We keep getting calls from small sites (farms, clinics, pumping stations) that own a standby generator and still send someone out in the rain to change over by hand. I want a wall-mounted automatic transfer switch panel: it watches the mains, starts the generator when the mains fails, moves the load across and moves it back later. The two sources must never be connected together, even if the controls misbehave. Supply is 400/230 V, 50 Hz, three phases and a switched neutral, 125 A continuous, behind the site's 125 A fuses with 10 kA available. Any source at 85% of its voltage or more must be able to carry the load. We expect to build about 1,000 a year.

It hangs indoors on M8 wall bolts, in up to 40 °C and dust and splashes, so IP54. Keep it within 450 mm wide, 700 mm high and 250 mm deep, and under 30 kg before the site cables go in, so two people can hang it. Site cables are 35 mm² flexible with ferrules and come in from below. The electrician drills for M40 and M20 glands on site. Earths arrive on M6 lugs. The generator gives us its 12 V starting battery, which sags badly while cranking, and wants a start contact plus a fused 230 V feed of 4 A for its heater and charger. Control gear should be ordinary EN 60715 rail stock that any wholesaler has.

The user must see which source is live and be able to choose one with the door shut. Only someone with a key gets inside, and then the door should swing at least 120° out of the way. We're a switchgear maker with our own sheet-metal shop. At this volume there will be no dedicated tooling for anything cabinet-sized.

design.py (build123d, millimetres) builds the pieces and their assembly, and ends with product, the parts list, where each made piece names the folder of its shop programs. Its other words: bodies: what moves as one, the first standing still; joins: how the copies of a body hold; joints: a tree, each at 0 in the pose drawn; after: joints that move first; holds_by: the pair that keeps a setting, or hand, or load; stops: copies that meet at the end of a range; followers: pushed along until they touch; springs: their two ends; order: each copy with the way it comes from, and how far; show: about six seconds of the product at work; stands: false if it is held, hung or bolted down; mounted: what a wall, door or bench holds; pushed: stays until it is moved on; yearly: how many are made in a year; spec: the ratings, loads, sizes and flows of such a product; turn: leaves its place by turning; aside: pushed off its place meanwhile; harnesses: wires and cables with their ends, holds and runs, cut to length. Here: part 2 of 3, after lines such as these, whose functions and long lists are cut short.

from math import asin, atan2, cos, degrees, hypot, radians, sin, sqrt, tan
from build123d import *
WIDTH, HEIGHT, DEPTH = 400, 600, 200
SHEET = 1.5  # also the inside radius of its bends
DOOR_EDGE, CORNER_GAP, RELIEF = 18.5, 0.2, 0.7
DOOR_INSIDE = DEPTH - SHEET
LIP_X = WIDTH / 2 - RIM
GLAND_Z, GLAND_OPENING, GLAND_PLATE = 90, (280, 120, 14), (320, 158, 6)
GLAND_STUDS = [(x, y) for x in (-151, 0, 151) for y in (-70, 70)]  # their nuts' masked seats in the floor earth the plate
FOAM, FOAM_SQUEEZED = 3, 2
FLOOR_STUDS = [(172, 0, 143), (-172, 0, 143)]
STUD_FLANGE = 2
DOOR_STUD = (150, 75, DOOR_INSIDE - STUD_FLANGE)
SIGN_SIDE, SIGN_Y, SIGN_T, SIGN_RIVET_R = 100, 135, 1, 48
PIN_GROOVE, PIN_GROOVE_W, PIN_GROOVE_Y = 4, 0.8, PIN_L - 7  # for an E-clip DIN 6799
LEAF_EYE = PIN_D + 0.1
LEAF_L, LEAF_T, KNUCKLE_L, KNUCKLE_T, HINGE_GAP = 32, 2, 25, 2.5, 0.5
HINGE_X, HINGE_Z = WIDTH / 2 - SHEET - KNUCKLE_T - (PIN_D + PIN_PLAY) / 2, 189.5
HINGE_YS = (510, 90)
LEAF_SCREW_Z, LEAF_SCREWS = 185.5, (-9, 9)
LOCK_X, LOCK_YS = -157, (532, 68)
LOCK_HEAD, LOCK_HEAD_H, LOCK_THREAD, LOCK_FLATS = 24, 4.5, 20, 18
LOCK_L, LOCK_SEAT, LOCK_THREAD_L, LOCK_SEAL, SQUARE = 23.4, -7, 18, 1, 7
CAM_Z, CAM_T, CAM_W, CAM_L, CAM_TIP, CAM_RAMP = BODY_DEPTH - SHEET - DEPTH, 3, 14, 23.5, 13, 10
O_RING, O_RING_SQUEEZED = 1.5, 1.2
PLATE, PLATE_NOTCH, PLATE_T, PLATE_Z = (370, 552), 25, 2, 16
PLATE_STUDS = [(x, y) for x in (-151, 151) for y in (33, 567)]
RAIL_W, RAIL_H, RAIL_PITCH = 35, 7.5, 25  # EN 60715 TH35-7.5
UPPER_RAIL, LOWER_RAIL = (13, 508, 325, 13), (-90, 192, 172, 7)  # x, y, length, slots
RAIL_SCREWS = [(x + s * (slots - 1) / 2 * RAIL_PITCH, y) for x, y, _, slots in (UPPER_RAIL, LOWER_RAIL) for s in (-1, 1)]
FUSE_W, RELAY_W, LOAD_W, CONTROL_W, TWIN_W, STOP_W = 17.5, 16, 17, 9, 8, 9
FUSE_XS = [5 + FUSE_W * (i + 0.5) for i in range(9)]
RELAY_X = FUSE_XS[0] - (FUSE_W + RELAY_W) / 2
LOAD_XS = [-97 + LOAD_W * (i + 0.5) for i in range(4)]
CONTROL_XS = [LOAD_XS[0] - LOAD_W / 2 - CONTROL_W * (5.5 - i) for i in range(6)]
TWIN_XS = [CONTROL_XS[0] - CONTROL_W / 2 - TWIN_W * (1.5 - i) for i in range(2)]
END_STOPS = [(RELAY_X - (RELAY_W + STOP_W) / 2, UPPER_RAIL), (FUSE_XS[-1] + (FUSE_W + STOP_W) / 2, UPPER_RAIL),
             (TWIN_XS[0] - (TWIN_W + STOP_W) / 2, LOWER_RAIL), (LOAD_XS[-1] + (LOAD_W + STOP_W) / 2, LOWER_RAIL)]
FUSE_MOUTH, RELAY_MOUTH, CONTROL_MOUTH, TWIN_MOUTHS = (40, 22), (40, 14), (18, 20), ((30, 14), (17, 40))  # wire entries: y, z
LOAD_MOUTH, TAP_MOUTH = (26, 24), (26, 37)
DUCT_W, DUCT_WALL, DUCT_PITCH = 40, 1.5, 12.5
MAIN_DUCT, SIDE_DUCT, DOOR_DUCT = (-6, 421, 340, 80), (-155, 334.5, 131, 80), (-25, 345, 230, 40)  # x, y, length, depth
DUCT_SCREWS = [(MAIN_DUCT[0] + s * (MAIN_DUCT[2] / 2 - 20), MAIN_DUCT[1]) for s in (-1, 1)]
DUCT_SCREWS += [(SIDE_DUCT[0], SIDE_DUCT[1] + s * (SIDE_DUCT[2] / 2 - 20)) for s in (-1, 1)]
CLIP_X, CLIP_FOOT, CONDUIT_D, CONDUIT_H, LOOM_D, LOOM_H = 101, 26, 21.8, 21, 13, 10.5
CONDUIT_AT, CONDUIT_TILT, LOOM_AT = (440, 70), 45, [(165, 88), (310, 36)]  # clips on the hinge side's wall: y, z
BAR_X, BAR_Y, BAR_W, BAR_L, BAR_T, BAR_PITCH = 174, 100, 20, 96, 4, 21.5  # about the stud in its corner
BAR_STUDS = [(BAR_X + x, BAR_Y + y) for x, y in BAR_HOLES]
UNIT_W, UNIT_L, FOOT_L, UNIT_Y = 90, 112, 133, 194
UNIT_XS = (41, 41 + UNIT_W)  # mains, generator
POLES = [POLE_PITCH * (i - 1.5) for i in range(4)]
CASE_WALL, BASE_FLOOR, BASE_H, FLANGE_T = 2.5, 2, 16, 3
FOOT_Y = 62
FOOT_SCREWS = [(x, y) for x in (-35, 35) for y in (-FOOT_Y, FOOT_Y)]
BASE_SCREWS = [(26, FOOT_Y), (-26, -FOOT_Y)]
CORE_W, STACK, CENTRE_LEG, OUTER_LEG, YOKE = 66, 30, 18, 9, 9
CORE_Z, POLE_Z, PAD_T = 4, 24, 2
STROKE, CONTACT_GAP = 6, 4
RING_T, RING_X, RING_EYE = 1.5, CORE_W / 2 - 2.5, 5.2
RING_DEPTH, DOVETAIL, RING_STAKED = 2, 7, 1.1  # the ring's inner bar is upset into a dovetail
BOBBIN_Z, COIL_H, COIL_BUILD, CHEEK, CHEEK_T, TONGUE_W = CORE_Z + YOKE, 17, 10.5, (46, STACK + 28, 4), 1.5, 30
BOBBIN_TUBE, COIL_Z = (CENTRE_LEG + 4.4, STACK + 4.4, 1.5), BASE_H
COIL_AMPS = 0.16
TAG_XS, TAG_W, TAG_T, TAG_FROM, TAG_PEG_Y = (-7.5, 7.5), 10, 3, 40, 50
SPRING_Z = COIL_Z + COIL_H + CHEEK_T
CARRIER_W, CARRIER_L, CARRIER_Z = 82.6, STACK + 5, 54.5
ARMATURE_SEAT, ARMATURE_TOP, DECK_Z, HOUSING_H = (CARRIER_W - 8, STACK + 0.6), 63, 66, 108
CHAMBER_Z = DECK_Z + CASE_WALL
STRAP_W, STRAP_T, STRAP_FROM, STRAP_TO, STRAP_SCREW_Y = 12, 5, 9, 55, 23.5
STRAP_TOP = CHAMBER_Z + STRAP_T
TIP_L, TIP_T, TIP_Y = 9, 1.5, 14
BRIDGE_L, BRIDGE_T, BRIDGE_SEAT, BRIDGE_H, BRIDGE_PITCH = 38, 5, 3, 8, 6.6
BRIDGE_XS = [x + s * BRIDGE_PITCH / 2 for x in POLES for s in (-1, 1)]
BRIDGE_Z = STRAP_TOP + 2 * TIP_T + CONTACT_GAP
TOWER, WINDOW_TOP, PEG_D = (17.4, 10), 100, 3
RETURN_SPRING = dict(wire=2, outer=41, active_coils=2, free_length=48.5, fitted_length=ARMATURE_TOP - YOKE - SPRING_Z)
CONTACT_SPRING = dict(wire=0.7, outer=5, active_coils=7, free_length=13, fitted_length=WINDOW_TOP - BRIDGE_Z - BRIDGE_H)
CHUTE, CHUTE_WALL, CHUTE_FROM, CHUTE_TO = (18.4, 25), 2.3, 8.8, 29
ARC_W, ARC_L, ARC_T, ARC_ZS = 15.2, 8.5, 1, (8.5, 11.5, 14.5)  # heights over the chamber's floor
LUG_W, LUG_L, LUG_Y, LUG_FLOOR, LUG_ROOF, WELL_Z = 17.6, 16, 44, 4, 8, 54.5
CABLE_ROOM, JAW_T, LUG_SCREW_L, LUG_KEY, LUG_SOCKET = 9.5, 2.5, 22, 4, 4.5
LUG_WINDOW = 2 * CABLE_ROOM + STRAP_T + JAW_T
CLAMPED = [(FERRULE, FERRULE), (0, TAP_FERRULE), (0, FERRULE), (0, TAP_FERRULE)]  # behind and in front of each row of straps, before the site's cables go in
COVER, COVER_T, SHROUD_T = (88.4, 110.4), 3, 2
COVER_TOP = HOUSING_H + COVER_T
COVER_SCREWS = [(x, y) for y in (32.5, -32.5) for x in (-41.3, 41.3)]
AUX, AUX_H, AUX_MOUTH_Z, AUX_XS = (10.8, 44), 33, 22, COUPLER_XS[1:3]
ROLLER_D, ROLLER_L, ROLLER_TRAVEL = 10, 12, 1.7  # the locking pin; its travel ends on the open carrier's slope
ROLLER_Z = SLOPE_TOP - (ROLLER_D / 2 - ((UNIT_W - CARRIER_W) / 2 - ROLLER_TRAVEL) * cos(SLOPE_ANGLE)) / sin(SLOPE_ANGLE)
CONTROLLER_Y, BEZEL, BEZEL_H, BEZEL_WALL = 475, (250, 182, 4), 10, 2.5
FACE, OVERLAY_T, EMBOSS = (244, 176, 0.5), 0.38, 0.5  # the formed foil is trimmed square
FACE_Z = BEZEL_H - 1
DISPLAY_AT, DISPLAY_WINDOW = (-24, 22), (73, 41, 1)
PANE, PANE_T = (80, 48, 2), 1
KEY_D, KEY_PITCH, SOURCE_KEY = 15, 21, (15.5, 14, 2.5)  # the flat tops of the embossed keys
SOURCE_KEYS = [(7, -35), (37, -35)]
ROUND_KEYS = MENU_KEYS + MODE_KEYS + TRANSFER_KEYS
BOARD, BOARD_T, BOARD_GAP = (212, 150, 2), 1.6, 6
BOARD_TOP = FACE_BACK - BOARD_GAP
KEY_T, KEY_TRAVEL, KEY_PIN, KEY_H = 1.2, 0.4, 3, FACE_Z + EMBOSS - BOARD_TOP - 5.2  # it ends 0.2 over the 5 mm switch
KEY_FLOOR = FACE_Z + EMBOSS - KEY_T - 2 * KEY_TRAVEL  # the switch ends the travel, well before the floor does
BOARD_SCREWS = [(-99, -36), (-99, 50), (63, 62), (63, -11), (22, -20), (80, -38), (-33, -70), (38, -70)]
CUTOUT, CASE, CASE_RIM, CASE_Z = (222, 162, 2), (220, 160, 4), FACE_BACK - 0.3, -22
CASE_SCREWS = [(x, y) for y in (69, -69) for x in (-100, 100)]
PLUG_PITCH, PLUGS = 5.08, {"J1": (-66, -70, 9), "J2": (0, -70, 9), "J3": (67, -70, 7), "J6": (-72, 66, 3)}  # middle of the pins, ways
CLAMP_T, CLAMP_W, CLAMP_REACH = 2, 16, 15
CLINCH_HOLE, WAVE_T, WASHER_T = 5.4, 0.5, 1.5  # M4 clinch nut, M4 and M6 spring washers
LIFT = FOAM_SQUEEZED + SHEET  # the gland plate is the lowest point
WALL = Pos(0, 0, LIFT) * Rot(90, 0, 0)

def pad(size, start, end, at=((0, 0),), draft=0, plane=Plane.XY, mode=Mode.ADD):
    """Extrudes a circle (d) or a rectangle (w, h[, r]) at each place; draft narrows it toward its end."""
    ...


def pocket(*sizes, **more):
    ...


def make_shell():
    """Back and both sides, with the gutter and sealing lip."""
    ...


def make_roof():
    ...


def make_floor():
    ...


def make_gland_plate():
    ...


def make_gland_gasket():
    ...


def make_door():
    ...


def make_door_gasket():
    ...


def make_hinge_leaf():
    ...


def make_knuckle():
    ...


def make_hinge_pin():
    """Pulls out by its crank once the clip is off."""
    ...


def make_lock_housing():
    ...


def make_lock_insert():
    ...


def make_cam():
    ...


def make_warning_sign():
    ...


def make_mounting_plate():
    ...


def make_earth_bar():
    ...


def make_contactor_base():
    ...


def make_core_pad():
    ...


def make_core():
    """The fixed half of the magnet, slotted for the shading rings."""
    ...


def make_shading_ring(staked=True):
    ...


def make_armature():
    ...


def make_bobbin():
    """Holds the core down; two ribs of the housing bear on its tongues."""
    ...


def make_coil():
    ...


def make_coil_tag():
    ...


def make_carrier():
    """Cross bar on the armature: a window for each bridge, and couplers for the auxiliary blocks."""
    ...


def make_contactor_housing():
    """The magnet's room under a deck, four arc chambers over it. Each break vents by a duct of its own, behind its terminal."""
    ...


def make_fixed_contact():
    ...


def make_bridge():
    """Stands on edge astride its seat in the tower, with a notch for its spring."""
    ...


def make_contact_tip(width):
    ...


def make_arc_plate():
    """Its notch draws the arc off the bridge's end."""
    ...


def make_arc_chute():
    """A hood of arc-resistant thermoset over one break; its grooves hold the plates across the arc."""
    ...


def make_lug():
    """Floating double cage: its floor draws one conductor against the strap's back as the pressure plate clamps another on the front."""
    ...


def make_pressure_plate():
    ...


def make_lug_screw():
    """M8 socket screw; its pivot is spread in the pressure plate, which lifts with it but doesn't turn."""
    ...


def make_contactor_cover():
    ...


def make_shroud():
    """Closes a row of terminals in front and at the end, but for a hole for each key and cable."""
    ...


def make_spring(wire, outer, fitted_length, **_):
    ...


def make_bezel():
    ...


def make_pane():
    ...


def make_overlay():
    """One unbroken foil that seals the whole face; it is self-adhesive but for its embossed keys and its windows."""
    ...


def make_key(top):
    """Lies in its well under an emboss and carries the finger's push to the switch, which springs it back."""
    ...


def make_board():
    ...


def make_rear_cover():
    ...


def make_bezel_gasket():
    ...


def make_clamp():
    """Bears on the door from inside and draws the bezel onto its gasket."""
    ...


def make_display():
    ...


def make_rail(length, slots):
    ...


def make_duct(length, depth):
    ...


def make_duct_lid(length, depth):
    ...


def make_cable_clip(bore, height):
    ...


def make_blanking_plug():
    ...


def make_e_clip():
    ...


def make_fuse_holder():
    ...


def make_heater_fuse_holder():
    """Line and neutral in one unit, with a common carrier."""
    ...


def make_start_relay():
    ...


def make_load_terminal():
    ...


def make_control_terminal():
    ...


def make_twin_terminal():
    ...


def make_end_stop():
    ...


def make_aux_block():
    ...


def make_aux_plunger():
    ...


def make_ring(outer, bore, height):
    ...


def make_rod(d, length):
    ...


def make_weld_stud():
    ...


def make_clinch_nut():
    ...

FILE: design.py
def make_screw(d, length, head, high):
    with BuildPart() as screw:
        pad(head, 0, high)
        fillet(screw.edges().sort_by(Axis.Z)[-1], high / 2)
        pad(d, 0, -length)
        for arm in ((d, d / 4), (d / 4, d)):
            pocket(arm, high, high / 2)
    return screw.part


def make_nut(d, flats, height):
    with BuildPart() as nut:
        with BuildSketch():
            RegularPolygon(flats / 2, 6, major_radius=False)
            Circle(d / 2, mode=Mode.SUBTRACT)
        extrude(amount=height)
    return nut.part


def make_rivet(d, grip):
    with BuildPart() as rivet:
        with BuildSketch(Plane.XZ):
            with Locations((0, 0), (0, -grip)):
                Ellipse(0.87 * d, 0.6 * d)
            with Locations((0, -grip / 2)):
                Rectangle(2 * d, grip, mode=Mode.SUBTRACT)
                Rectangle(d, grip)
            split(bisect_by=Plane.YZ)
        revolve()
    return rivet.part


def make_o_ring():
    with BuildPart() as ring:
        Torus(6 + O_RING / 2, O_RING / 2)
    return ring.part


if __name__ == "__main__":
    on_plate, on_door = WALL * Pos(0, 0, PLATE_Z), WALL * Pos(0, 0, DEPTH)
    over, half_turn = Rot(0, 180, 0), Rot(0, 0, 180)
    gland = WALL * Pos(0, 0, GLAND_Z) * Rot(90, 0, 0)
    hinges = [WALL * Pos(HINGE_X, y, HINGE_Z) for y in HINGE_YS]
    locks = [on_door * Pos(LOCK_X, y) for y in LOCK_YS]
    units = [on_plate * Pos(x, UNIT_Y) for x in UNIT_XS]
    bridges = [unit * Pos(x, 0, BRIDGE_Z) for unit in units for x in BRIDGE_XS]
    ends = [unit * Pos(x, 0) * Rot(0, 0, turn) for unit in units for turn in (0, 180) for x in POLES]
    lugs = [end * Pos(0, LUG_Y, CHAMBER_Z - CLAMPED[i // 4][0]) for i, end in enumerate(ends)]
    jaws = [end * Pos(0, LUG_Y, STRAP_TOP + CLAMPED[i // 4][1] + JAW_T) for i, end in enumerate(ends)]
    controller = on_door * Pos(0, CONTROLLER_Y)
    main_duct, side_duct = on_plate * Pos(*MAIN_DUCT[:2]), on_plate * Pos(*SIDE_DUCT[:2]) * Rot(0, 0, 90)
    door_duct = WALL * Pos(*DOOR_DUCT[:2], DOOR_INSIDE) * over
    floor_studs = [WALL * Pos(at) * Rot(-90, 0, 0) for at in FLOOR_STUDS]
    door_stud = WALL * Pos(DOOR_STUD) * over
    side_wall = WALL * Pos(WIDTH / 2 - SHEET, 0) * Rot(0, -90, 0)
    clips = [side_wall * Pos(z, y) * Rot(0, 0, 90) for y, z in LOOM_AT]
    clips += [side_wall * Pos(CONDUIT_AT[::-1]) * Rot(0, 0, CONDUIT_TILT), WALL * Pos(CLIP_X, DOOR_DUCT[1], DOOR_INSIDE) * over]
    clip_studs = [clip * Pos(0, -CLIP_FOOT, STUD_FLANGE) for clip in clips]
    leaf_seats = [WALL * Pos(LIP_X - SHEET, y + dy, LEAF_SCREW_Z) * Rot(0, -90, 0) for y in HINGE_YS for dy in LEAF_SCREWS]
    nut_seats = [on_plate * Pos(at) for at in PLATE_STUDS] + [on_plate * Pos(*at, BAR_T) for at in BAR_STUDS]
    nut_seats += [stud * Pos(0, 0, SHEET) for stud in floor_studs] + [stud * Pos(0, 0, 3) for stud in clip_studs] + [door_stud]

    def on_rail(x, rail):
        return on_plate * Pos(x, rail[1], RAIL_H)

    def each(piece, frames, z=0, at=((0, 0),), turn=Rot()):
        """A copy at each place in each frame."""
        return [frame * Pos(x, y, z) * turn * piece for frame in frames for x, y in at]

    wave_washer, clinch_nut = make_ring(9, 4.3, WAVE_T), make_clinch_nut()
    small_screw, sheet_screw = make_screw(2.9, 13, 5.5, 2.4), make_screw(4.2, 13, 8, 3.5)
    stud, knuckle = make_rod(6, 20), make_knuckle()
    pins = [hinge * Rot(0, -135, 0) * Rot(turn, 0, 0) * Pos(0, -LEAF_L / 2 - 1) for hinge, turn in zip(hinges, (0, 180))]
    assembly = Compound(children=[
        WALL * make_shell(),  # Shell-1
        WALL * Pos(0, HEIGHT) * make_roof(),  # Roof-1
        WALL * half_turn * make_floor(),  # Floor-1
        gland * Pos(0, 0, FOAM_SQUEEZED - FOAM) * make_gland_gasket(),  # Gland gasket-1
        gland * Pos(0, 0, FOAM_SQUEEZED) * make_gland_plate(),  # Gland plate-1
        *each(make_ring(8, 4.3, FOAM_SQUEEZED), [gland], 0, GLAND_STUDS),  # Gland spacer
        *each(make_rod(4, 10), [gland], FOAM_SQUEEZED + SHEET, GLAND_STUDS, over),  # Gland stud
        *each(make_nut(4, 7, 3.2), [gland], -SHEET - WAVE_T, GLAND_STUDS, over),  # Gland nut
        *each(make_rod(6, 25), [WALL], 0, PLATE_STUDS),  # Plate stud
        *each(make_ring(12, 6.4, PLATE_Z - PLATE_T - SHEET), [WALL], SHEET, PLATE_STUDS),  # Spacer
        *each(stud, [on_plate], -PLATE_T, BAR_STUDS),  # Earth stud
        *each(stud, floor_studs),  # Earth stud
        door_stud * make_weld_stud(),  # Door earth stud-1
        *each(make_weld_stud(), clip_studs),  # Clip stud
        *each(make_ring(14, 6.4, WASHER_T), nut_seats),  # Washer
        *each(make_nut(6, 10, 5.2), nut_seats, WASHER_T),  # Nut
        *each(make_hinge_leaf(), hinges),  # Hinge leaf
        *each(clinch_nut, leaf_seats, -SHEET - LEAF_T, turn=over),  # Clinch nut
        *each(wave_washer, leaf_seats),  # Spring washer
        *each(make_screw(4, 6, 8, 3.1), leaf_seats, WAVE_T),  # Hinge screw
        *each(make_blanking_plug(), leaf_seats, 2 * (LIP_X - SHEET), turn=over),  # Blanking plug
        *each(make_hinge_pin(), pins),  # Hinge pin
        *each(make_e_clip(), pins, 0, [(0, PIN_GROOVE_Y + 0.05)], Rot(-90, 0, 45)),  # Pin clip
        hinges[0] * Pos(0, (LEAF_L + KNUCKLE_L) / 2) * knuckle,  # Knuckle-1
        hinges[1] * Pos(0, -(LEAF_L + KNUCKLE_L) / 2 - HINGE_GAP) * knuckle,  # Knuckle-2
        WALL * Pos(0, HEIGHT / 2) * make_door(),  # Door-1
        WALL * Pos(0, HEIGHT / 2, DOOR_INSIDE) * make_door_gasket(),  # Door gasket-1
        on_door * Pos(0, SIGN_Y) * make_warning_sign(),  # Warning sign-1
        *each(make_rivet(2.5, SHEET + SIGN_T), [on_door * Pos(0, SIGN_Y) * at for at in PolarLocations(SIGN_RIVET_R, 3, 90)], SIGN_T),  # Sign rivet
        *each(make_lock_housing(), locks),  # Lock housing
        *each(make_ring(LOCK_HEAD, LOCK_THREAD + 0.2, LOCK_SEAL), locks),  # Lock seal
        *each(make_nut(LOCK_THREAD, 24, 5), locks, -SHEET - 5, turn=Rot(0, 0, 30)),  # Lock nut
        *each(make_o_ring(), locks, LOCK_SEAT + O_RING_SQUEEZED / 2),  # O-ring
        *each(make_lock_insert(), locks),  # Lock insert
        *each(make_cam(), locks, CAM_Z - CAM_T),  # Cam
        *each(make_ring(12, 4.3, 1), locks, CAM_Z - CAM_T - 1),  # Cam washer
        *each(wave_washer, locks, CAM_Z - CAM_T - 1 - WAVE_T),  # Spring washer
        *each(make_screw(4, 10, 8, 3.1), locks, CAM_Z - CAM_T - 1 - WAVE_T, turn=over),  # Cam screw

        on_plate * Pos(0, 0, -PLATE_T) * make_mounting_plate(),  # Mounting plate-1
        on_plate * Pos(BAR_X, BAR_Y) * make_earth_bar(),  # Earth bar-1
        on_plate * Pos(*UPPER_RAIL[:2]) * make_rail(*UPPER_RAIL[2:]),  # Upper rail-1
        on_plate * Pos(*LOWER_RAIL[:2]) * make_rail(*LOWER_RAIL[2:]),  # Lower rail-1
        *each(sheet_screw, [on_plate], 1, RAIL_SCREWS),  # Sheet screw
        main_duct * make_duct(*MAIN_DUCT[2:]),  # Main duct-1
        main_duct * make_duct_lid(*MAIN_DUCT[2:]),  # Main duct lid-1
        side_duct * make_duct(*SIDE_DUCT[2:]),  # Side duct-1
        side_duct * make_duct_lid(*SIDE_DUCT[2:]),  # Side duct lid-1
        door_duct * make_duct(*DOOR_DUCT[2:]),  # Door duct-1
        door_duct * make_duct_lid(*DOOR_DUCT[2:]),  # Door duct lid-1
        *each(make_cable_clip(LOOM_D, LOOM_H), clips[:2]),  # Loom clip
        *each(make_cable_clip(CONDUIT_D, CONDUIT_H), clips[2:]),  # Conduit clip
        *each(sheet_screw, [on_plate], DUCT_WALL, DUCT_SCREWS),  # Sheet screw
        *each(make_fuse_holder(), [on_rail(x, UPPER_RAIL) for x in FUSE_XS[:7]]),  # Fuse holder
        on_rail(FUSE_XS[7] + FUSE_W / 2, UPPER_RAIL) * make_heater_fuse_holder(),  # Heater fuse holder-1
        on_rail(RELAY_X, UPPER_RAIL) * make_start_relay(),  # Start relay-1
        *each(make_load_terminal(), [on_rail(x, LOWER_RAIL) for x in LOAD_XS]),  # Load terminal
        *each(make_control_terminal(), [on_rail(x, LOWER_RAIL) for x in CONTROL_XS]),  # Control terminal
        *each(make_twin_terminal(), [on_rail(x, LOWER_RAIL) for x in TWIN_XS]),  # Twin terminal
        *each(make_end_stop(), [on_rail(*stop) for stop in END_STOPS]),  # End stop

        *each(make_contactor_base(), units),  # Contactor base
        *each(make_core_pad(), units, BASE_FLOOR),  # Core pad
        *each(make_core(), units),  # Core
        *each(make_shading_ring(), [unit * Rot(0, 0, turn) for unit in units for turn in (180, 0)], POLE_Z - RING_DEPTH, [(RING_X, 0)]),  # Shading ring
        *each(make_bobbin(), units),  # Bobbin
        *each(make_coil(), units, COIL_Z),  # Coil
        *each(make_coil_tag(), units, COIL_Z, [(x, 0) for x in TAG_XS]),  # Coil tag
        *each(make_screw(3, 6, 5.6, 2.4), units, BASE_H + TAG_T, [(x, FOOT_Y) for x in TAG_XS]),  # Tag screw
        *each(make_spring(**RETURN_SPRING), units, SPRING_Z),  # Return spring
        *each(make_armature(), units),  # Armature
        *each(make_screw(3, 40, 5.5, 3), units, ARMATURE_TOP - YOKE / 2, [(0, -CARRIER_L / 2)], Rot(90, 0, 0)),  # Armature screw
        *each(make_nut(3, 5.5, 4), units, ARMATURE_TOP - YOKE / 2, [(0, CARRIER_L / 2)], Rot(-90, 0, 0)),  # Armature nut
        *each(make_carrier(), units),  # Carrier
        *each(make_contactor_housing(), units),  # Contactor housing
        *each(make_bridge(), bridges, 0, [(-BRIDGE_T / 2, 0)], Plane.YZ.location),  # Bridge
        *each(make_spring(**CONTACT_SPRING), bridges, BRIDGE_H),  # Contact spring
        *each(make_contact_tip(BRIDGE_T), bridges, -TIP_T, [(0, TIP_Y), (0, -TIP_Y)]),  # Bridge tip
        *each(make_fixed_contact(), ends, CHAMBER_Z),  # Fixed contact
        *each(make_contact_tip(STRAP_W), ends, STRAP_TOP, [(0, TIP_Y)]),  # Contact tip
        *each(wave_washer, ends, DECK_Z - WAVE_T, [(0, STRAP_SCREW_Y)]),  # Spring washer
        *each(make_screw(4, 8, 8, 3.1), ends, DECK_Z - WAVE_T, [(0, STRAP_SCREW_Y)], over),  # Contact screw
        *each(make_lug(), lugs),  # Lug
        *each(make_lug_screw(), jaws),  # Lug screw
        *each(make_pressure_plate(), jaws, turn=over),  # Pressure plate
        *each(make_arc_chute(), ends, CHAMBER_Z),  # Arc chute
        *each(make_arc_plate(), [end * Pos(0, CHUTE_TO - ARC_L, z) for end in ends for z in ARC_ZS], CHAMBER_Z - ARC_T / 2),  # Arc plate
        *each(make_contactor_cover(), units, HOUSING_H),  # Contactor cover
        *each(make_shroud(), [unit * Rot(0, 0, turn) for unit in units for turn in (0, 180)], COVER_TOP),  # Shroud
        *each(small_screw, units, BASE_H + FLANGE_T, BASE_SCREWS),  # Case screw
        *each(small_screw, units, COVER_TOP + SHROUD_T, COVER_SCREWS),  # Case screw
        *each(make_aux_block(), units, COVER_TOP, [(AUX_XS[0], 0)]),  # Auxiliary block NC
        *each(make_aux_block(), units, COVER_TOP, [(AUX_XS[1], 0)]),  # Auxiliary block NO
        *each(make_aux_plunger(), units, COVER_TOP, [(AUX_XS[0], 0)]),  # Auxiliary plunger NC
        *each(make_aux_plunger(), units, COVER_TOP, [(AUX_XS[1], 0)]),  # Auxiliary plunger NO
        *each(clinch_nut, units, -PLATE_T, FOOT_SCREWS, over),  # Clinch nut
        *each(wave_washer, units, BASE_H + FLANGE_T, FOOT_SCREWS),  # Spring washer
        *each(make_screw(4, 25, 8, 3.1), units, BASE_H + FLANGE_T + WAVE_T, FOOT_SCREWS),  # Foot screw
        units[0] * Pos(UNIT_W / 2, ROLLER_L / 2, ROLLER_Z) * Rot(90, 0, 0) * make_rod(ROLLER_D, ROLLER_L),  # Locking pin-1

        controller * make_bezel(),  # Bezel-1
        controller * make_bezel_gasket(),  # Bezel gasket-1
        controller * Pos(*DISPLAY_AT, FACE_Z - PANE_T) * make_pane(),  # Pane-1
        controller * Pos(0, 0, FACE_Z) * make_overlay(),  # Overlay-1
        *each(make_key(KEY_D), [controller], FACE_Z + EMBOSS, ROUND_KEYS),  # Round key
        *each(make_key(SOURCE_KEY), [controller], FACE_Z + EMBOSS, SOURCE_KEYS),  # Source key
        controller * Pos(0, 0, BOARD_TOP - BOARD_T) * make_board(),  # Board-1
        controller * Pos(*DISPLAY_AT, BOARD_TOP) * make_display(),  # Display-1
        *each(make_screw(2.9, 9.5, 5.5, 2.4), [controller], BOARD_TOP - BOARD_T, BOARD_SCREWS, over),  # Board screw
        controller * make_rear_cover(),  # Rear cover-1
        *each(make_clamp(), [controller * Pos(x, y) * Rot(0, 0, 0 if y > 0 else 180) for x, y in CASE_SCREWS], CASE_Z),  # Clamp
        *each(sheet_screw, [controller], CASE_Z - CLAMP_T, CASE_SCREWS, over),  # Sheet screw
        *each(wave_washer, [gland], -SHEET, GLAND_STUDS, over),  # Spring washer
    ])


def point(x, y, z):
    """A place of the drawing in the product's frame."""
    return [x, -z, y + LIFT]


def in_unit(unit, x, y, z):
    return point(UNIT_XS[unit] + x, UNIT_Y + y, PLATE_Z + z)


def copies(name, count, group=0, after=0):
    """The names of one group of copies, counted on from a number."""
    return [f"{name}-{after + group * count + i + 1}" for i in range(count)]


def put(names, way=None, travel=60):
    names = [names] if isinstance(names, str) else names
    return {"put": names, "from": way, "travel": travel} if way else {"put": names}


def group(name, *steps):
    return {"group": name, "steps": list(steps)}


FRONT, BACK, UP, DOWN, RIGHT, LEFT = [0, -1, 0], [0, 1, 0], [0, 0, 1], [0, 0, -1], [1, 0, 0], [-1, 0, 0]


# ---- Wiring

def ferrule(on, at, out, **more):
    return {"on": on, "by": "ferrule", "at": at, "out": out, **more}


def at_lug(unit, pole, side, behind=False):
    """A conductor alone in its room of the cage, in front of the strap or behind it; its collar stays outside the shroud."""
    row = 2 * unit + (side < 0)
    z = CHAMBER_Z - CLAMPED[row][0] / 2 if behind else STRAP_TOP + CLAMPED[row][1] / 2
    return ferrule(f"Fixed contact-{4 * row + pole + 1}", in_unit(unit, POLES[pole], side * STRAP_TO, z), [0, 0, side])


def at_device(on, x, rail, mouth, side, **more):
    return ferrule(on, point(x, rail[1] + side * mouth[0], PLATE_Z + RAIL_H + mouth[1]), [0, 0, side], **more)


def ring(on, at, out, row):
    return {"on": on, "by": "ring M6", "at": point(*at), "out": out, "row": row}


def lead(name, start, end, length, via, net, size, amps=0):
    """A single cable between two terminals."""
    return {"name": name, "after": "Foot screw-8", "ends": {"a": start, "b": end}, "runs": [["a", length, *[point(*at) for at in via], "b"]],
            "wires": [[net, "a.1", "b.1", size, amps]]}


def coil_tail(unit, i):
    """A lead of the winding, soldered to its tag."""
    x, name = TAG_XS[i], f"Coil {unit + 1} A{i + 1}"
    ends = {"a": {"on": f"Coil-{unit + 1}", "by": "lead", "at": in_unit(unit, x, BOBBIN_TUBE[1] / 2 + COIL_BUILD, BASE_H + 8), "out": UP},
            "b": {"on": f"Coil tag-{2 * unit + i + 1}", "by": "solder", "at": in_unit(unit, x, TAG_FROM + 5, BASE_H + TAG_T + 0.8), "out": DOWN}}
    return {"name": name, "after": f"Tag screw-{2 * unit + 2}", "ends": ends, "runs": [["a", 19, "b"]], "wires": [[name, "a.1", "b.1", "AWG26 PTFE red", COIL_AMPS]]}


def arch(x0, x1, top, depths):
    """Points on a half circle from one terminal over to another, each at its own depth."""
    radius, turns = (x1 - x0) / 2, [radians(180 * i / (len(depths) - 1)) for i in range(len(depths))]
    return [(x0 + radius * (1 - cos(a)), top - radius * (1 - sin(a)), z) for a, z in zip(turns, depths)]


def slot(x, duct):
    """The duct's slot that is nearest to x."""
    first = duct[0] - (int(duct[2] / DUCT_PITCH) - 1) / 2 * DUCT_PITCH
    return first + round((x - first) / DUCT_PITCH) * DUCT_PITCH


def control_loom():
    ends, holds, runs, taps = {ref: {"board": "Board-1", "ref": ref, "keyed": "coding pins"} for ref in PLUGS}, {}, [], {}
    duct_y, duct_z, fuse_z = MAIN_DUCT[1], 50, PLATE_Z + RAIL_H + FUSE_MOUTH[1]

    def node(name, at, along, **holder):
        holds[name] = {"at": point(*at), "along": along, **holder}
        return name

    def run(start, end, *via, length=0, **more):
        """Dressed by hand along its points, unless it hangs free with a length of its own."""
        runs.append({"via": [start, length, *[point(*at) for at in via], end], "dressed": not length, **more})

    def trunk(names, **more):
        for start, end in zip(names, names[1:]):
            run(start, end, **more)

    def from_duct(x, side, end, *via, z=duct_z):
        """A branch that leaves the main duct through a slot."""
        x = slot(x, MAIN_DUCT)
        taps[x] = node(f"m{x:.0f}", (x, duct_y, duct_z), RIGHT)
        run(taps[x], end, (x, duct_y + side * 14, z), (x, duct_y + side * 26, z), *via)

    # On the door, and in a conduit over the hinge
    y, z = DOOR_DUCT[1], DOOR_INSIDE - CONDUIT_H
    for ref in ("J1", "J2", "J3"):
        x = slot(PLUGS[ref][0], DOOR_DUCT)
        via = (x, y + 50, z - 32), (x, y + 32, z - 10), (x, y + 16, z)
        if ref == "J1":
            run(ref, "dJ2", *via, (x, y, z))
        else:
            run(ref, node(f"d{ref}", (x, y, z), RIGHT), *via)
    run("J1", "J6", *[(PLUGS["J6"][0], CONTROLLER_Y + dy, z - 20) for dy in (-30, 30)], cover="sleeve")
    trunk(["dJ2", "dJ3", node("door", (CLIP_X, y, z), RIGHT, by="Conduit clip-2")], **{"in": "Door duct-1"})
    wall, tilt = WIDTH / 2 - SHEET, radians(CONDUIT_TILT)
    run("door", node("wall", (wall - CONDUIT_H, *CONDUIT_AT), [0, -cos(tilt), sin(tilt)], by="Conduit clip-1"), (155, y + 25, 170), (168, y + 105, 135),
        length=290, cover="conduit 16")
    run("wall", node("corner", (184, duct_y + 4, 40), FRONT))

    # Over the fuses to the start relay
    top = UPPER_RAIL[1] + 68
    for n, x in enumerate(FUSE_XS, 1):
        for side, name in ((1, f"F{n}out"), (-1, f"F{n}in")):
            ends[name] = at_device(f"Fuse holder-{n}" if n < 8 else "Heater fuse holder-1", x, UPPER_RAIL, FUSE_MOUTH, side)
        run(node(f"t{n}", (x + 14, top, fuse_z), RIGHT), f"F{n}out")
        from_duct(x, 1, f"F{n}in")
    for side, name in ((1, "relay"), (-1, "start")):
        ends[name] = at_device("Start relay-1", RELAY_X, UPPER_RAIL, RELAY_MOUTH, side, pitch=6, row=RIGHT)
    run("corner", "t9", (186, 480, 35), (188, top - 20, fuse_z), cover="ties")
    trunk([f"t{n}" for n in range(9, 0, -1)])
    run("t1", "relay", (RELAY_X + 8, top - 3, fuse_z - 5))
    from_duct(RELAY_X, 1, "start")

    # Coils, auxiliary contacts and the taps under the contactors
    aux_z, under = PLATE_Z + COVER_TOP + AUX_MOUTH_Z, UNIT_Y - 81
    for u, (s, x) in enumerate(zip("AB", UNIT_XS)):
        for i, (tag, aux) in enumerate((("A1", "NC"), ("A2", "NO"))):
            ends[f"{s}_{tag}"] = {"on": f"Coil tag-{2 * u + i + 1}", "by": "fork M3", "at": in_unit(u, TAG_XS[i], FOOT_Y, BASE_H + TAG_T), "out": UP, "row": FRONT}
            from_duct(x + 2 * TAG_XS[i], -1, f"{s}_{tag}", (x + TAG_XS[i], 330, 35), z=44)
            for side, name in ((1, f"{s}_{aux}1"), (-1, f"{s}_{aux}2")):
                ends[name] = ferrule(f"Auxiliary block {aux}-{u + 1}", point(x + AUX_XS[i], UNIT_Y + side * AUX[1] / 2, aux_z), [0, 0, side])
            run(f"{s}_over", f"{s}_{aux}1")
            run(f"{s}_round", f"{s}_{aux}2", *[(x + dx, UNIT_Y - 58 + 4 * i, aux_z) for dx in (26, AUX_XS[i])])
        from_duct(x, -1, node(f"{s}_over", (x, UNIT_Y + 62, aux_z - 6), UP), (x + 2, 385, 110), (x, 345, 138), z=62)
        run(f"{s}_over", node(f"{s}_round", (x + 26, UNIT_Y - 22, aux_z - 4), UP))
        for i, line in enumerate(LINES):
            ends[f"{s}_{line}"] = at_lug(u, i, -1)  # the site's cable takes the room behind the strap
            at = (x + POLES[i] + 12, under, 106)
            if u or i:
                run(node(f"u{4 * u + i}", at, RIGHT), f"{s}_{line}")
            else:
                run("u1", f"{s}_{line}", at)
    # The taps have no fuse ahead of them but the site's: they run in a sleeve, clipped to the wall
    low, high = [node(f"side{n}", (wall - LOOM_H, *at), UP, by=f"Loom clip-{n}") for n, at in enumerate(LOOM_AT, 1)]
    trunk([*[f"u{i}" for i in range(1, 8)], low, high, "corner"], cover="sleeve")
    ends["bar"] = ring("Earth stud-3", (*BAR_STUDS[2], PLATE_Z + BAR_T), [0.5, 0, 0.87], FRONT)
    run("corner", "bar", (191, 390, 16), (191, 140, 16))

    # Down the side duct to the terminals
    x = slot(SIDE_DUCT[0], MAIN_DUCT)
    run(taps[min(taps)], node("foot", (x, 266, duct_z), UP), (x, duct_y, duct_z))
    for name, on, x, mouth in (("S1", "Twin terminal-1", TWIN_XS[0], TWIN_MOUTHS[1]), ("S2", "Twin terminal-2", TWIN_XS[1], TWIN_MOUTHS[1]),
                               *[(f"X{n}", f"Control terminal-{n}", CONTROL_XS[n - 1], CONTROL_MOUTH) for n in (1, 2, 4, 5, 6)]):
        ends[name] = at_device(on, x, LOWER_RAIL, mouth, 1)
        run("foot", name)
    for i in (2, 3):
        ends[f"load{LINES[i]}"] = at_device(f"Load terminal-{i + 1}", LOAD_XS[i], LOWER_RAIL, TAP_MOUTH, 1)
        run("foot", f"load{LINES[i]}", (-138, 252, 58 + 4 * i), (-105, 275, 70 + 4 * i), (LOAD_XS[i] - 12, 270, 62 + 4 * i))
    trunk([taps[x] for x in sorted(taps)], **{"in": "Main duct-1"})
    run(taps[max(taps)], "corner")

    thick, thin = "1.5 mm2 600 V ", "0.75 mm2 flex 600 V "
    wires = [["BATTERY", "X1.1", "F7in.1", thick + "black", 0.3], ["BAT", "F7out.1", "J3.1", thin + "black", 0.3], ["GND", "X2.1", "J3.2", thin + "black", 0.3],
             ["+12V", "J3.3", "relay.1", thin + "black", 0.05], ["START", "J3.4", "relay.2", thin + "black", 0.05],
             ["GND", "J3.7", "B_NO2.1", thin + "black", 0.01], ["GND", "B_NO2.1", "A_NO2.1", thin + "black", 0.01],
             ["PE", "bar.1", "X4.1", thick + "green-yellow", 0], ["RUN1", "start.1", "S1.1", thin + "black", 1], ["RUN2", "start.2", "S2.1", thin + "black", 1],
             ["L3", "loadL3.1", "F8in.1", thick + "black", 4], ["N", "loadN.1", "F9in.1", thick + "blue", 4],
             ["HEATER_L", "F8out.1", "X5.1", thick + "black", 4], ["HEATER_N", "F9out.1", "X6.1", thick + "blue", 4],
             ["A_L1>AC_L", "J1.3", "J6.3", thin + "black", 0.03], ["A_N>AC_N", "J1.9", "J6.1", thin + "blue", 0.03]]
    for u, (s, other, plug) in enumerate((("A", "B", "J1"), ("B", "A", "J2"))):
        for i, line in enumerate(LINES[:3]):
            wires += [[f"SOURCE_{s}_{line}", f"{s}_{line}.1", f"F{3 * u + i + 1}in.1", thick + "black", COIL_AMPS],
                      [f"{s}_{line}", f"F{3 * u + i + 1}out.1", f"{plug}.{2 * i + 3}", thin + "black", COIL_AMPS]]
        wires += [[f"{s}_N", f"{s}_N.1", f"{s}_A2.1", thick + "blue", COIL_AMPS], [f"{s}_N", f"{s}_A2.1", f"{plug}.9", thin + "blue", 0.01],
                  [f"{s}_COIL", f"{plug}.1", f"{other}_NC1.1", thin + "black", COIL_AMPS], [f"{s}_PULL", f"{other}_NC2.1", f"{s}_A1.1", thin + "black", COIL_AMPS],
                  [f"{s}_SHUT", f"J3.{5 + u}", f"{s}_NO1.1", thin + "black", 0.01]]
    return {"name": "Control", "after": "Foot screw-8", "ends": ends, "holds": holds, "runs": runs, "wires": wires}


LINES = ("L1", "L2", "L3", "N")
POWER = [f"35 mm2 silicone {colour}" for colour in ("black", "black", "black", "blue")]
HARNESSES = [
    control_loom(),  # first, while the coils' screws lie open
    *[lead(f"Link {line}", at_lug(0, i, 1, behind=True), at_lug(1, i, 1), 222, arch(*[x + POLES[i] for x in UNIT_XS], 332, (74, 62, 78, 100, 100)), line, POWER[i], 125)
      for i, line in enumerate(LINES)],
    *[lead(f"Load {line}", at_device(f"Load terminal-{i + 1}", LOAD_XS[i], LOWER_RAIL, LOAD_MOUTH, 1), at_lug(0, i, 1), 342,
           arch(LOAD_XS[i], UNIT_XS[0] + POLES[i], 365, (46, 52, 78, 102, 102)), line, POWER[i], 125) for i, line in enumerate(LINES)],
    lead("Body earth", ring("Earth stud-1", (*BAR_STUDS[0], PLATE_Z + BAR_T), LEFT, FRONT), ring("Earth stud-7", Vector(FLOOR_STUDS[0]) + (0, SHEET, 0), BACK, UP), 165,
         [(130, 56, 40), (150, 30, 85)], "PE", "16 mm2 flex green-yellow"),
    lead("Door earth", ring("Earth stud-2", (*BAR_STUDS[1], PLATE_Z + BAR_T), LEFT, FRONT), ring("Door earth stud-1", DOOR_STUD, UP, BACK), 310,
         [(130, 80, 45), (120, 90, 110), (150, 115, 165)], "PE", "6 mm2 flex green-yellow"),
    *[coil_tail(unit, i) for unit in range(2) for i in range(2)],
]


def contactor_steps(u):
    """The upper half is built complete, then screwed onto the magnet's half."""
    n, breaks = u + 1, range(8 * u, 8 * u + 8)
    bridges = [group(f"bridge {i + 1}", put(f"Bridge-{i + 1}"), put(copies("Bridge tip", 2, i), BACK)) for i in breaks]
    straps = [group(f"contact {i + 1}", put(f"Fixed contact-{i + 1}"), put(f"Contact tip-{i + 1}", FRONT)) for i in breaks]
    lugs = [group(f"lug {i + 1}", put(f"Lug-{i + 1}"), put(f"Pressure plate-{i + 1}", UP), put(f"Lug screw-{i + 1}", FRONT)) for i in breaks]
    chutes = [group(f"chute {i + 1}", put(f"Arc chute-{i + 1}"), put(copies("Arc plate", 3, i), DOWN if i // 4 % 2 else UP)) for i in breaks]

    def built(groups):
        return ["@" + each["group"] for each in groups]

    return group(
        f"contactor {n}", put(f"Contactor base-{n}"), put(f"Core pad-{n}", FRONT), put(f"Core-{n}", FRONT), put(copies("Shading ring", 2, u), FRONT),
        group(f"coil {n}", put(f"Bobbin-{n}"), put(copies("Coil tag", 2, u), FRONT), {"put": [f"Coil-{n}"], "in_place": "wound"}, put(copies("Tag screw", 2, u), FRONT)),
        put(f"@coil {n}", FRONT), put(f"Return spring-{n}", FRONT),
        group(f"head {n}", put(f"Carrier-{n}"), put(f"Armature-{n}", BACK), put(f"Armature screw-{n}", DOWN), put(f"Armature nut-{n}", UP),
              *bridges, {"put": built(bridges), "path": [[0, -BRIDGE_SEAT - TIP_T - 1, 0], [0, 0, 40]]}, put(copies("Contact spring", 8, u), UP, 30),
              put(f"Contactor housing-{n}", FRONT, 120), *lugs, put(built(lugs), FRONT),
              *straps, put(built(straps[:4]), UP), put(built(straps[4:]), DOWN),
              put(copies("Spring washer", 8, u, 6), BACK), put(copies("Contact screw", 8, u), BACK),
              *chutes, put(built(chutes), FRONT), put(f"Contactor cover-{n}", FRONT), put(copies("Shroud", 2, u), FRONT), put(copies("Case screw", 4, u, 4), FRONT)),
        put(f"@head {n}", FRONT), put(copies("Case screw", 2, u), FRONT, 120),
        *[put([f"Auxiliary block {kind}-{n}", f"Auxiliary plunger {kind}-{n}"], FRONT) for kind in AUX_KINDS])


AUX_KINDS = {"NC": "normally closed", "NO": "normally open"}
GREY, DARK, DUCT_GREY = "#d4d3d0 paint", "#4b4d50 plastic", "#8f918b plastic"

MADE = {
    ("steel DC01", GREY): ["Shell", "Roof", "Floor", "Gland plate", "Door", "Knuckle"],
    ("steel DC01", "zinc steel"): ["Cam", "Clamp", "Arc plate", "Pressure plate"],
    ("bolt steel 23MnB4", "zinc steel"): ["Lug screw"],
    ("structural steel S355", "zinc steel"): ["Hinge leaf"],
    ("mild steel S235", "zinc steel"): ["Hinge pin"],
    ("galvanised steel DX51D", "zinc steel"): ["Mounting plate"],
    ("foam", "black foam"): ["Door gasket", "Gland gasket", "Bezel gasket"],
    ("zinc", "chrome"): ["Lock housing", "Lock insert"],
    ("aluminium 5052-H32", "#e0b400 paint"): ["Warning sign"],
    ("sintered steel", "zinc steel"): ["Lug"],
    ("copper ETP", "copper"): ["Earth bar", "Shading ring"],
    ("copper ETP", "silver"): ["Fixed contact", "Bridge"],
    ("silver contact AgSnO2", "silver"): ["Contact tip", "Bridge tip"],
    ("brass C260", "tin"): ["Coil tag"],
    ("copper winding", "copper"): ["Coil"],
    ("electrical steel M400-50A", "steel"): ["Core", "Armature"],
    ("spring steel", "steel"): ["Return spring", "Contact spring"],
    ("rubber EPDM", "black rubber"): ["Core pad"],
    ("PBT-GF30 V0", DARK): ["Contactor base", "Contactor housing", "Contactor cover"],
    ("PBT-GF30 V0", "#e6e2d8 plastic"): ["Carrier", "Bobbin"],
    ("BMC", "#c9c6bd plastic"): ["Arc chute"],
    ("PC V0", "clear"): ["Shroud"],
    ("PC", "clear"): ["Pane"],
    ("PET", "clear"): ["Overlay"],
    ("PC-ABS V0", "#151516 plastic"): ["Bezel", "Rear cover"],
    ("PC-ABS V0", "#e4e4e0 plastic"): ["Round key"],
    ("PC-ABS V0", "#c8281e plastic"): ["Source key"],
    ("FR4", "green"): ["Board"],
}
STANDARD = {
    "Sheet screw": "TAPPING 4.2x13", "Case screw": "TAPPING 2.9x13", "Board screw": "TAPPING 2.9x9.5", "Foot screw": "ISO7045 M4x25",
    "Cam screw": "ISO7045 M4x10", "Tag screw": "ISO7045 M3x6", "Contact screw": "ISO7045 M4x8", "Plate stud": "STUD M6x25", "Earth stud": "STUD M6x20",
    "Spring washer": "DIN137 M4", "Nut": "ISO4032 M6", "Hinge screw": "ISO7045 M4x6", "Sign rivet": "RIVET 2.5x2.5", "O-ring": "ORING 12x1.5",
    "Armature screw": "ISO4762 M3x40", "Clinch nut": "CLINCH M4", "Armature nut": "ISO10511 M3", "Locking pin": "ISO2338 10x12", "Pin clip": "DIN6799 4",
    "Gland stud": "STUD M4x10", "Gland nut": "ISO4032 M4",
}
UNITS = {  # what is ordered, material, finish, grams
    "Door earth stud": ("flanged earthing weld stud M6x12", "mild steel S235", "copper", 5),
    "Clip stud": ("flanged weld stud M6x12", "mild steel S235", "copper", 5),
    "Washer": ("conical spring washer DIN 6796 6.4x14x1.5", "steel", "zinc steel", 1.4),
    "Gland spacer": ("spacer sleeve 4.3x8x2", "steel", "zinc steel", 0.6),
    "Lock seal": ("polyamide sealing washer 20.2x24x1", "PA6", "black plastic", 0.2),
    "Lock nut": ("lock nut M20x1.5", "brass", "nickel", 8),
    "Cam washer": ("large washer ISO 7093 4.3x12x1", "steel", "zinc steel", 1),
    "Spacer": ("spacer sleeve 6.4x12x12.5", "steel", "zinc steel", 8),
    "Upper rail": ("DIN rail TH35-7.5 slotted, 325 long", "steel", "zinc steel", 110),
    "Lower rail": ("DIN rail TH35-7.5 slotted, 172 long", "steel", "zinc steel", 60),
    "Main duct": ("slotted wiring duct 40x80, 340 long", "PVC", DUCT_GREY, 90),
    "Side duct": ("slotted wiring duct 40x80, 131 long", "PVC", DUCT_GREY, 35),
    "Door duct": ("self-adhesive slotted wiring duct 40x40, 230 long", "PVC", DUCT_GREY, 46),
    "Main duct lid": ("duct lid 40, 340 long", "PVC", DUCT_GREY, 37),
    "Side duct lid": ("duct lid 40, 131 long", "PVC", DUCT_GREY, 14),
    "Door duct lid": ("duct lid 40, 230 long", "PVC", DUCT_GREY, 25),
    "Conduit clip": ("conduit clip NW17 with M6 fixing hole", "PA6", "black plastic", 4),
    "Loom clip": ("cable clip 13 mm with M6 fixing hole", "PA6", "black plastic", 3),
    "Blanking plug": ("snap-in blanking plug for a 4.5 hole", "LDPE", "#e4e4e0 plastic", 0.1),
    "Heater fuse holder": ("DIN rail fuse holder 1P+N 690 V, poles linked, with 10x38 gG 6 A link and solid neutral", "PA6", "#d8d5c6 plastic", 130),
    "Fuse holder": ("DIN rail fuse holder 1P 690 V with 10x38 gG 6 A link", "PA6", "#d8d5c6 plastic", 65),
    "Start relay": ("relay 12 V 0.5 W, contact 250 V 8 A, in DIN rail socket", "PA6", "#3f7fc4 plastic", 60),
    "Load terminal": ("DIN rail screw terminal 35 mm2 1000 V 125 A with 2.5 mm2 pick-off clamp", "PA6", "#b4b0a6 plastic", 75),
    "Control terminal": ("DIN rail screw terminal 6 mm2 800 V 41 A", "PA6", "#b4b0a6 plastic", 15),
    "Twin terminal": ("DIN rail two-level screw terminal 4 mm2 500 V 32 A", "PA6", "#b4b0a6 plastic", 20),
    "End stop": ("DIN rail screw end clamp", "PA6", "black plastic", 12),
    **{f"Auxiliary {part} {kind}": (f"front auxiliary contact block 1-pole {contact} 400 V 6 A", "PA6", finish, grams)
       for kind, contact in AUX_KINDS.items() for part, finish, grams in (("block", "#626466 plastic", 14), ("plunger", "white plastic", 1))},
    "Display": ("graphic LCD module 128x64 SPI 5 V 0.2 W with backlight", "glass", "#8c9a5c plastic", 40),
}
PIECES = {name: {"folder": name.lower().replace(" ", "_"), "material": material, "finish": finish}
          for (material, finish), names in MADE.items() for name in names}
PIECES |= {name: {"bought": order} for name, order in STANDARD.items()}
PIECES |= {name: dict(zip(("bought", "material", "finish", "grams"), unit)) for name, unit in UNITS.items()}
for name, male, d, pitch, start, end in (("Door earth stud", True, 6, 1, 1, 12), ("Clip stud", True, 6, 1, 1, 12),
                                         ("Lug screw", True, 8, 1.25, 0, LUG_SCREW_L), ("Lug", False, 8, 1.25, LUG_WINDOW, LUG_WINDOW + LUG_ROOF),
                                         ("Lock nut", False, LOCK_THREAD, 1.5, 0, 5), ("Lock housing", True, LOCK_THREAD, 1.5, 0, -LOCK_THREAD_L)):
    PIECES[name]["threads"] = [{"male": male, "d": d, "pitch": pitch, "from": [0, 0, start], "to": [0, 0, end]}]
PIECES["Lug screw"]["set"] = PIECES["Shading ring"]["set"] = True

SOURCES, LOCKS = ("mains", "generator"), ("upper lock", "lower lock")
ON_UPPER_RAIL = ["End stop-1", "Start relay-1", *copies("Fuse holder", 7), "Heater fuse holder-1", "End stop-2"]
ON_LOWER_RAIL = ["End stop-3", *copies("Twin terminal", 2), *copies("Control terminal", 6), *copies("Load terminal", 4), "End stop-4"]
DOOR_STUDS = ["Door earth stud-1", "Clip stud-4"]
KEYS = copies("Round key", 10) + copies("Source key", 2)
DOOR_TIP = (WIDTH / 2 - SHEET - HINGE_X, HINGE_Z - DEPTH + DOOR_EDGE)  # the edge that meets the hinge leaves
DOOR_OPEN = 180 + degrees(asin(LEAF_EYE / 2 / hypot(*DOOR_TIP)) - atan2(DOOR_TIP[1], DOOR_TIP[0]))

product = {
    "name": "Wall-mounted automatic transfer switch panel, 125 A",
    "yearly": 1000,
    "pieces": PIECES,
    "stands": False,
    "mounted": ["Shell-1"],
    "bodies": {
        "cabinet": ["Shell-1"],
        "door": ["Door-1", "Door gasket-1", "Warning sign-1", *copies("Sign rivet", 3), *copies("Knuckle", 2), *copies("Lock housing", 2),
                 *copies("Lock nut", 2), *copies("Lock seal", 2), *copies("O-ring", 2), *DOOR_STUDS, *copies("Washer", 2, after=15), *copies("Nut", 2, after=15),
                 "Door duct-1", "Door duct lid-1", "Conduit clip-2",
                 "Bezel-1", "Bezel gasket-1", "Pane-1", "Overlay-1", "Board-1", "Display-1", *copies("Board screw", 8),
                 "Rear cover-1", *copies("Clamp", 4), *copies("Sheet screw", 4, after=8)],
        **{lock: [f"{name}-{n}" for name in ("Lock insert", "Cam", "Cam washer", "Cam screw")] + [f"Spring washer-{n + 4}"] for n, lock in enumerate(LOCKS, 1)},
        **{source: [f"Carrier-{n}", f"Armature-{n}", f"Armature screw-{n}", f"Armature nut-{n}", *[f"Auxiliary plunger {kind}-{n}" for kind in AUX_KINDS]]
           for n, source in enumerate(SOURCES, 1)},
        **{f"bridge {i + 1}": [f"Bridge-{i + 1}", *copies("Bridge tip", 2, i)] for i in range(16)},
        "interlock": ["Locking pin-1"],
        **{f"key {n}": [key] for n, key in enumerate(KEYS, 1)},
    },
    "joins": [
        *[[name, "Shell-1", "weld"] for name in ("Roof-1", "Floor-1", *copies("Clip stud", 3))],  # MIG seams, ground flush; stud weld
        *[[name, "Door-1", "weld"] for name in ("Knuckle-1", "Knuckle-2", *DOOR_STUDS)],  # TIG; stud weld
        *[[name, "Shell-1", "press"] for name in copies("Plate stud", 4)],
        *[[name, "Gland plate-1", "press"] for name in copies("Gland stud", 6)],
        *[[name, "Mounting plate-1" if i < 6 else "Floor-1", "press"] for i, name in enumerate(copies("Earth stud", 8))],
        *[[name, f"Hinge leaf-{i // 2 + 1}" if i < 4 else "Mounting plate-1", "press"] for i, name in enumerate(copies("Clinch nut", 12))],
        *[[name, "Shell-1", "snap"] for name in copies("Blanking plug", 4)],
        ["Door gasket-1", "Door-1", "glue"], ["Door duct-1", "Door-1", "glue"], ["Pane-1", "Bezel-1", "glue"], ["Overlay-1", "Bezel-1", "glue"],
        ["Display-1", "Board-1", "solder"],
        *[[f"{duct} duct lid-1", f"{duct} duct-1", "snap"] for duct in ("Main", "Side", "Door")],
        *[[name, "Upper rail-1", "snap"] for name in ON_UPPER_RAIL],  # the end stops are then screwed tight
        *[[name, "Lower rail-1", "snap"] for name in ON_LOWER_RAIL],
        *[[f"Coil-{n}", f"Bobbin-{n}", "glue"] for n in (1, 2)],  # varnish
        *[[f"Core pad-{n}", f"Contactor base-{n}", "glue"] for n in (1, 2)],
        *[[f"Shading ring-{i + 1}", f"Core-{i // 2 + 1}", "stake"] for i in range(4)],
        *[[f"Auxiliary {part} {kind}-{n}", f"{host}-{n}", "snap"] for n in (1, 2) for kind in AUX_KINDS
          for part, host in (("block", "Contactor cover"), ("plunger", "Carrier"))],
        *[[f"Contact tip-{i + 1}", f"Fixed contact-{i + 1}", "braze"] for i in range(16)],
        *[[f"Bridge tip-{i + 1}", f"Bridge-{i // 2 + 1}", "braze"] for i in range(32)],
        *[[f"Lug screw-{i + 1}", f"Pressure plate-{i + 1}", "stake"] for i in range(16)],
    ],
    "joints": [
        {"name": "door", "type": "hinge", "on": "cabinet", "moves": "door", "at": point(HINGE_X, HINGE_YS[0], HINGE_Z), "axis": UP,
         "range": [0, DOOR_OPEN], "after": dict.fromkeys(LOCKS, 90), "holds_by": "hand"},
        *[{"name": lock, "type": "hinge", "on": "door", "moves": lock, "at": point(LOCK_X, y, DEPTH), "axis": FRONT, "range": [0, 90],
           "holds_by": [f"O-ring-{n}", f"Lock insert-{n}"]} for n, (lock, y) in enumerate(zip(LOCKS, LOCK_YS), 1)],
        *[{"name": source, "type": "slide", "on": "cabinet", "moves": source, "at": in_unit(u, 0, 0, DECK_Z), "axis": BACK, "range": [0, STROKE],
           "after": {"interlock": (ROLLER_TRAVEL, -ROLLER_TRAVEL)[u]}}  # it closes only with the locking pin under the other carrier
          for u, source in enumerate(SOURCES)],
        *[{"name": f"bridge {i + 1}", "type": "slide", "on": SOURCES[i // 8], "moves": f"bridge {i + 1}", "at": in_unit(i // 8, BRIDGE_XS[i % 8], 0, BRIDGE_Z),
           "axis": FRONT, "range": [0, STROKE - CONTACT_GAP]} for i in range(16)],
        {"name": "interlock", "type": "slide", "on": "cabinet", "moves": "interlock", "at": in_unit(0, UNIT_W / 2, 0, ROLLER_Z), "axis": RIGHT,
         "range": [-ROLLER_TRAVEL, ROLLER_TRAVEL]},
        *[{"name": f"key {n}", "type": "slide", "on": "door", "moves": f"key {n}", "at": point(x, CONTROLLER_Y + y, DEPTH + KEY_FLOOR), "axis": BACK,
           "range": [0, KEY_TRAVEL]} for n, (x, y) in enumerate(ROUND_KEYS + SOURCE_KEYS, 1)],
    ],
    "stops": [
        {"joint": "door", "at": DOOR_OPEN, "between": ["Door-1", "Hinge leaf-1"]},
        *[{"joint": lock, "at": at, "between": [f"Cam-{n}", f"Lock housing-{n}"]} for n, lock in enumerate(LOCKS, 1) for at in (0, 90)],
        *[{"joint": source, "at": 0, "between": [f"Carrier-{n}", f"Contactor housing-{n}"]} for n, source in enumerate(SOURCES, 1)],
        *[{"joint": source, "at": STROKE, "between": [f"Armature-{n}", f"Core-{n}"]} for n, source in enumerate(SOURCES, 1)],
        *[{"joint": f"key {n}", "at": at, "between": [key, stop]} for n, key in enumerate(KEYS, 1) for at, stop in ((0, "Overlay-1"), (KEY_TRAVEL, "Board-1"))],
    ],
    "followers": [
        {"joint": "interlock", "between": ["Locking pin-1", "Carrier-1", "Carrier-2"], "pushed": True},
        *[{"joint": f"bridge {i + 1}", "between": [f"Bridge tip-{2 * i + 1}", f"Contact tip-{i // 2 + i // 8 * 4 + 1}"], "toward": -1} for i in range(16)],
    ],
    "springs": [
        *[{"copy": f"Return spring-{u + 1}", "from": ["cabinet", in_unit(u, 0, 0, SPRING_Z)], "to": [source, in_unit(u, 0, 0, ARMATURE_TOP - YOKE)]}
          for u, source in enumerate(SOURCES)],
        *[{"copy": f"Contact spring-{i + 1}", "from": [f"bridge {i + 1}", in_unit(i // 8, BRIDGE_XS[i % 8], 0, BRIDGE_Z + BRIDGE_H)],
           "to": [SOURCES[i // 8], in_unit(i // 8, BRIDGE_XS[i % 8], 0, WINDOW_TOP)]} for i in range(16)],
    ],
    "harnesses": HARNESSES,
    # The weldments are coated before anything is fitted. Earth nuts, terminal screws and duct lids are closed after wiring
    "order": [
        put("Shell-1"), put("Roof-1", UP), put("Floor-1", DOWN), put(copies("Clip stud", 3), LEFT),
        put(copies("Plate stud", 4), BACK), put(copies("Earth stud", 2, after=6), DOWN),
        put(copies("Spacer", 4), FRONT, DEPTH),
        group("plate", put("Mounting plate-1"), put(copies("Earth stud", 6), BACK), put(copies("Clinch nut", 8, after=4), BACK),
              put(["Upper rail-1", "Lower rail-1"], FRONT), put(copies("Sheet screw", 4), FRONT)),
        {"put": ["@plate"], "turn": {"at": point(-260, 0, PLATE_Z), "axis": DOWN, "angle": 30}, "path": [[0, -30, 0], [25, 0, 0], [0, -DEPTH, 0]]},
        put(copies("Washer", 4), FRONT, DEPTH), put(copies("Nut", 4), FRONT, DEPTH),
        {"put": ["Earth bar-1"], "path": [[0, -30, 0], [-30, 0, 30], [0, -DEPTH, 0]]},
        *[{"put": copies(name, 6, after=4), "path": [[0, -30, 0], [-30, 0, 0], [0, -DEPTH, 0]]} for name in ("Washer", "Nut")],
        put(copies("Washer", 2, after=10), UP, 30), put(copies("Nut", 2, after=10), UP, 30), put(copies("Blanking plug", 4), RIGHT),
        group("gland plate", put("Gland plate-1"), put(copies("Gland stud", 6), DOWN), put("Gland gasket-1", UP), put(copies("Gland spacer", 6), UP)),
        put("@gland plate", DOWN),
        *[{"put": copies(name, 6, after=after), "path": [[0, 0, 6], [0, -11, 10], [0, 0, 20], [0, -DEPTH, 0]]}
          for name, after in (("Spring washer", 30), ("Gland nut", 0))],  # out past the mounting plate's nuts and over the rim
        put([*copies("Loom clip", 2), "Conduit clip-1"], LEFT), put(copies("Washer", 3, after=12), LEFT), put(copies("Nut", 3, after=12), LEFT),
        put(["Main duct-1", "Side duct-1"], FRONT, DEPTH), put(copies("Sheet screw", 4, after=4), FRONT, DEPTH),
        *[put(name, FRONT, DEPTH) for name in ON_UPPER_RAIL + ON_LOWER_RAIL],
        group("changeover", contactor_steps(0), put("@contactor 1"), put("Locking pin-1", RIGHT), contactor_steps(1), put("@contactor 2", RIGHT)),
        put("@changeover", FRONT, DEPTH), put(copies("Spring washer", 8, after=22), FRONT, DEPTH), put(copies("Foot screw", 8), FRONT, DEPTH),
        put(["Main duct lid-1", "Side duct lid-1"], FRONT, DEPTH),
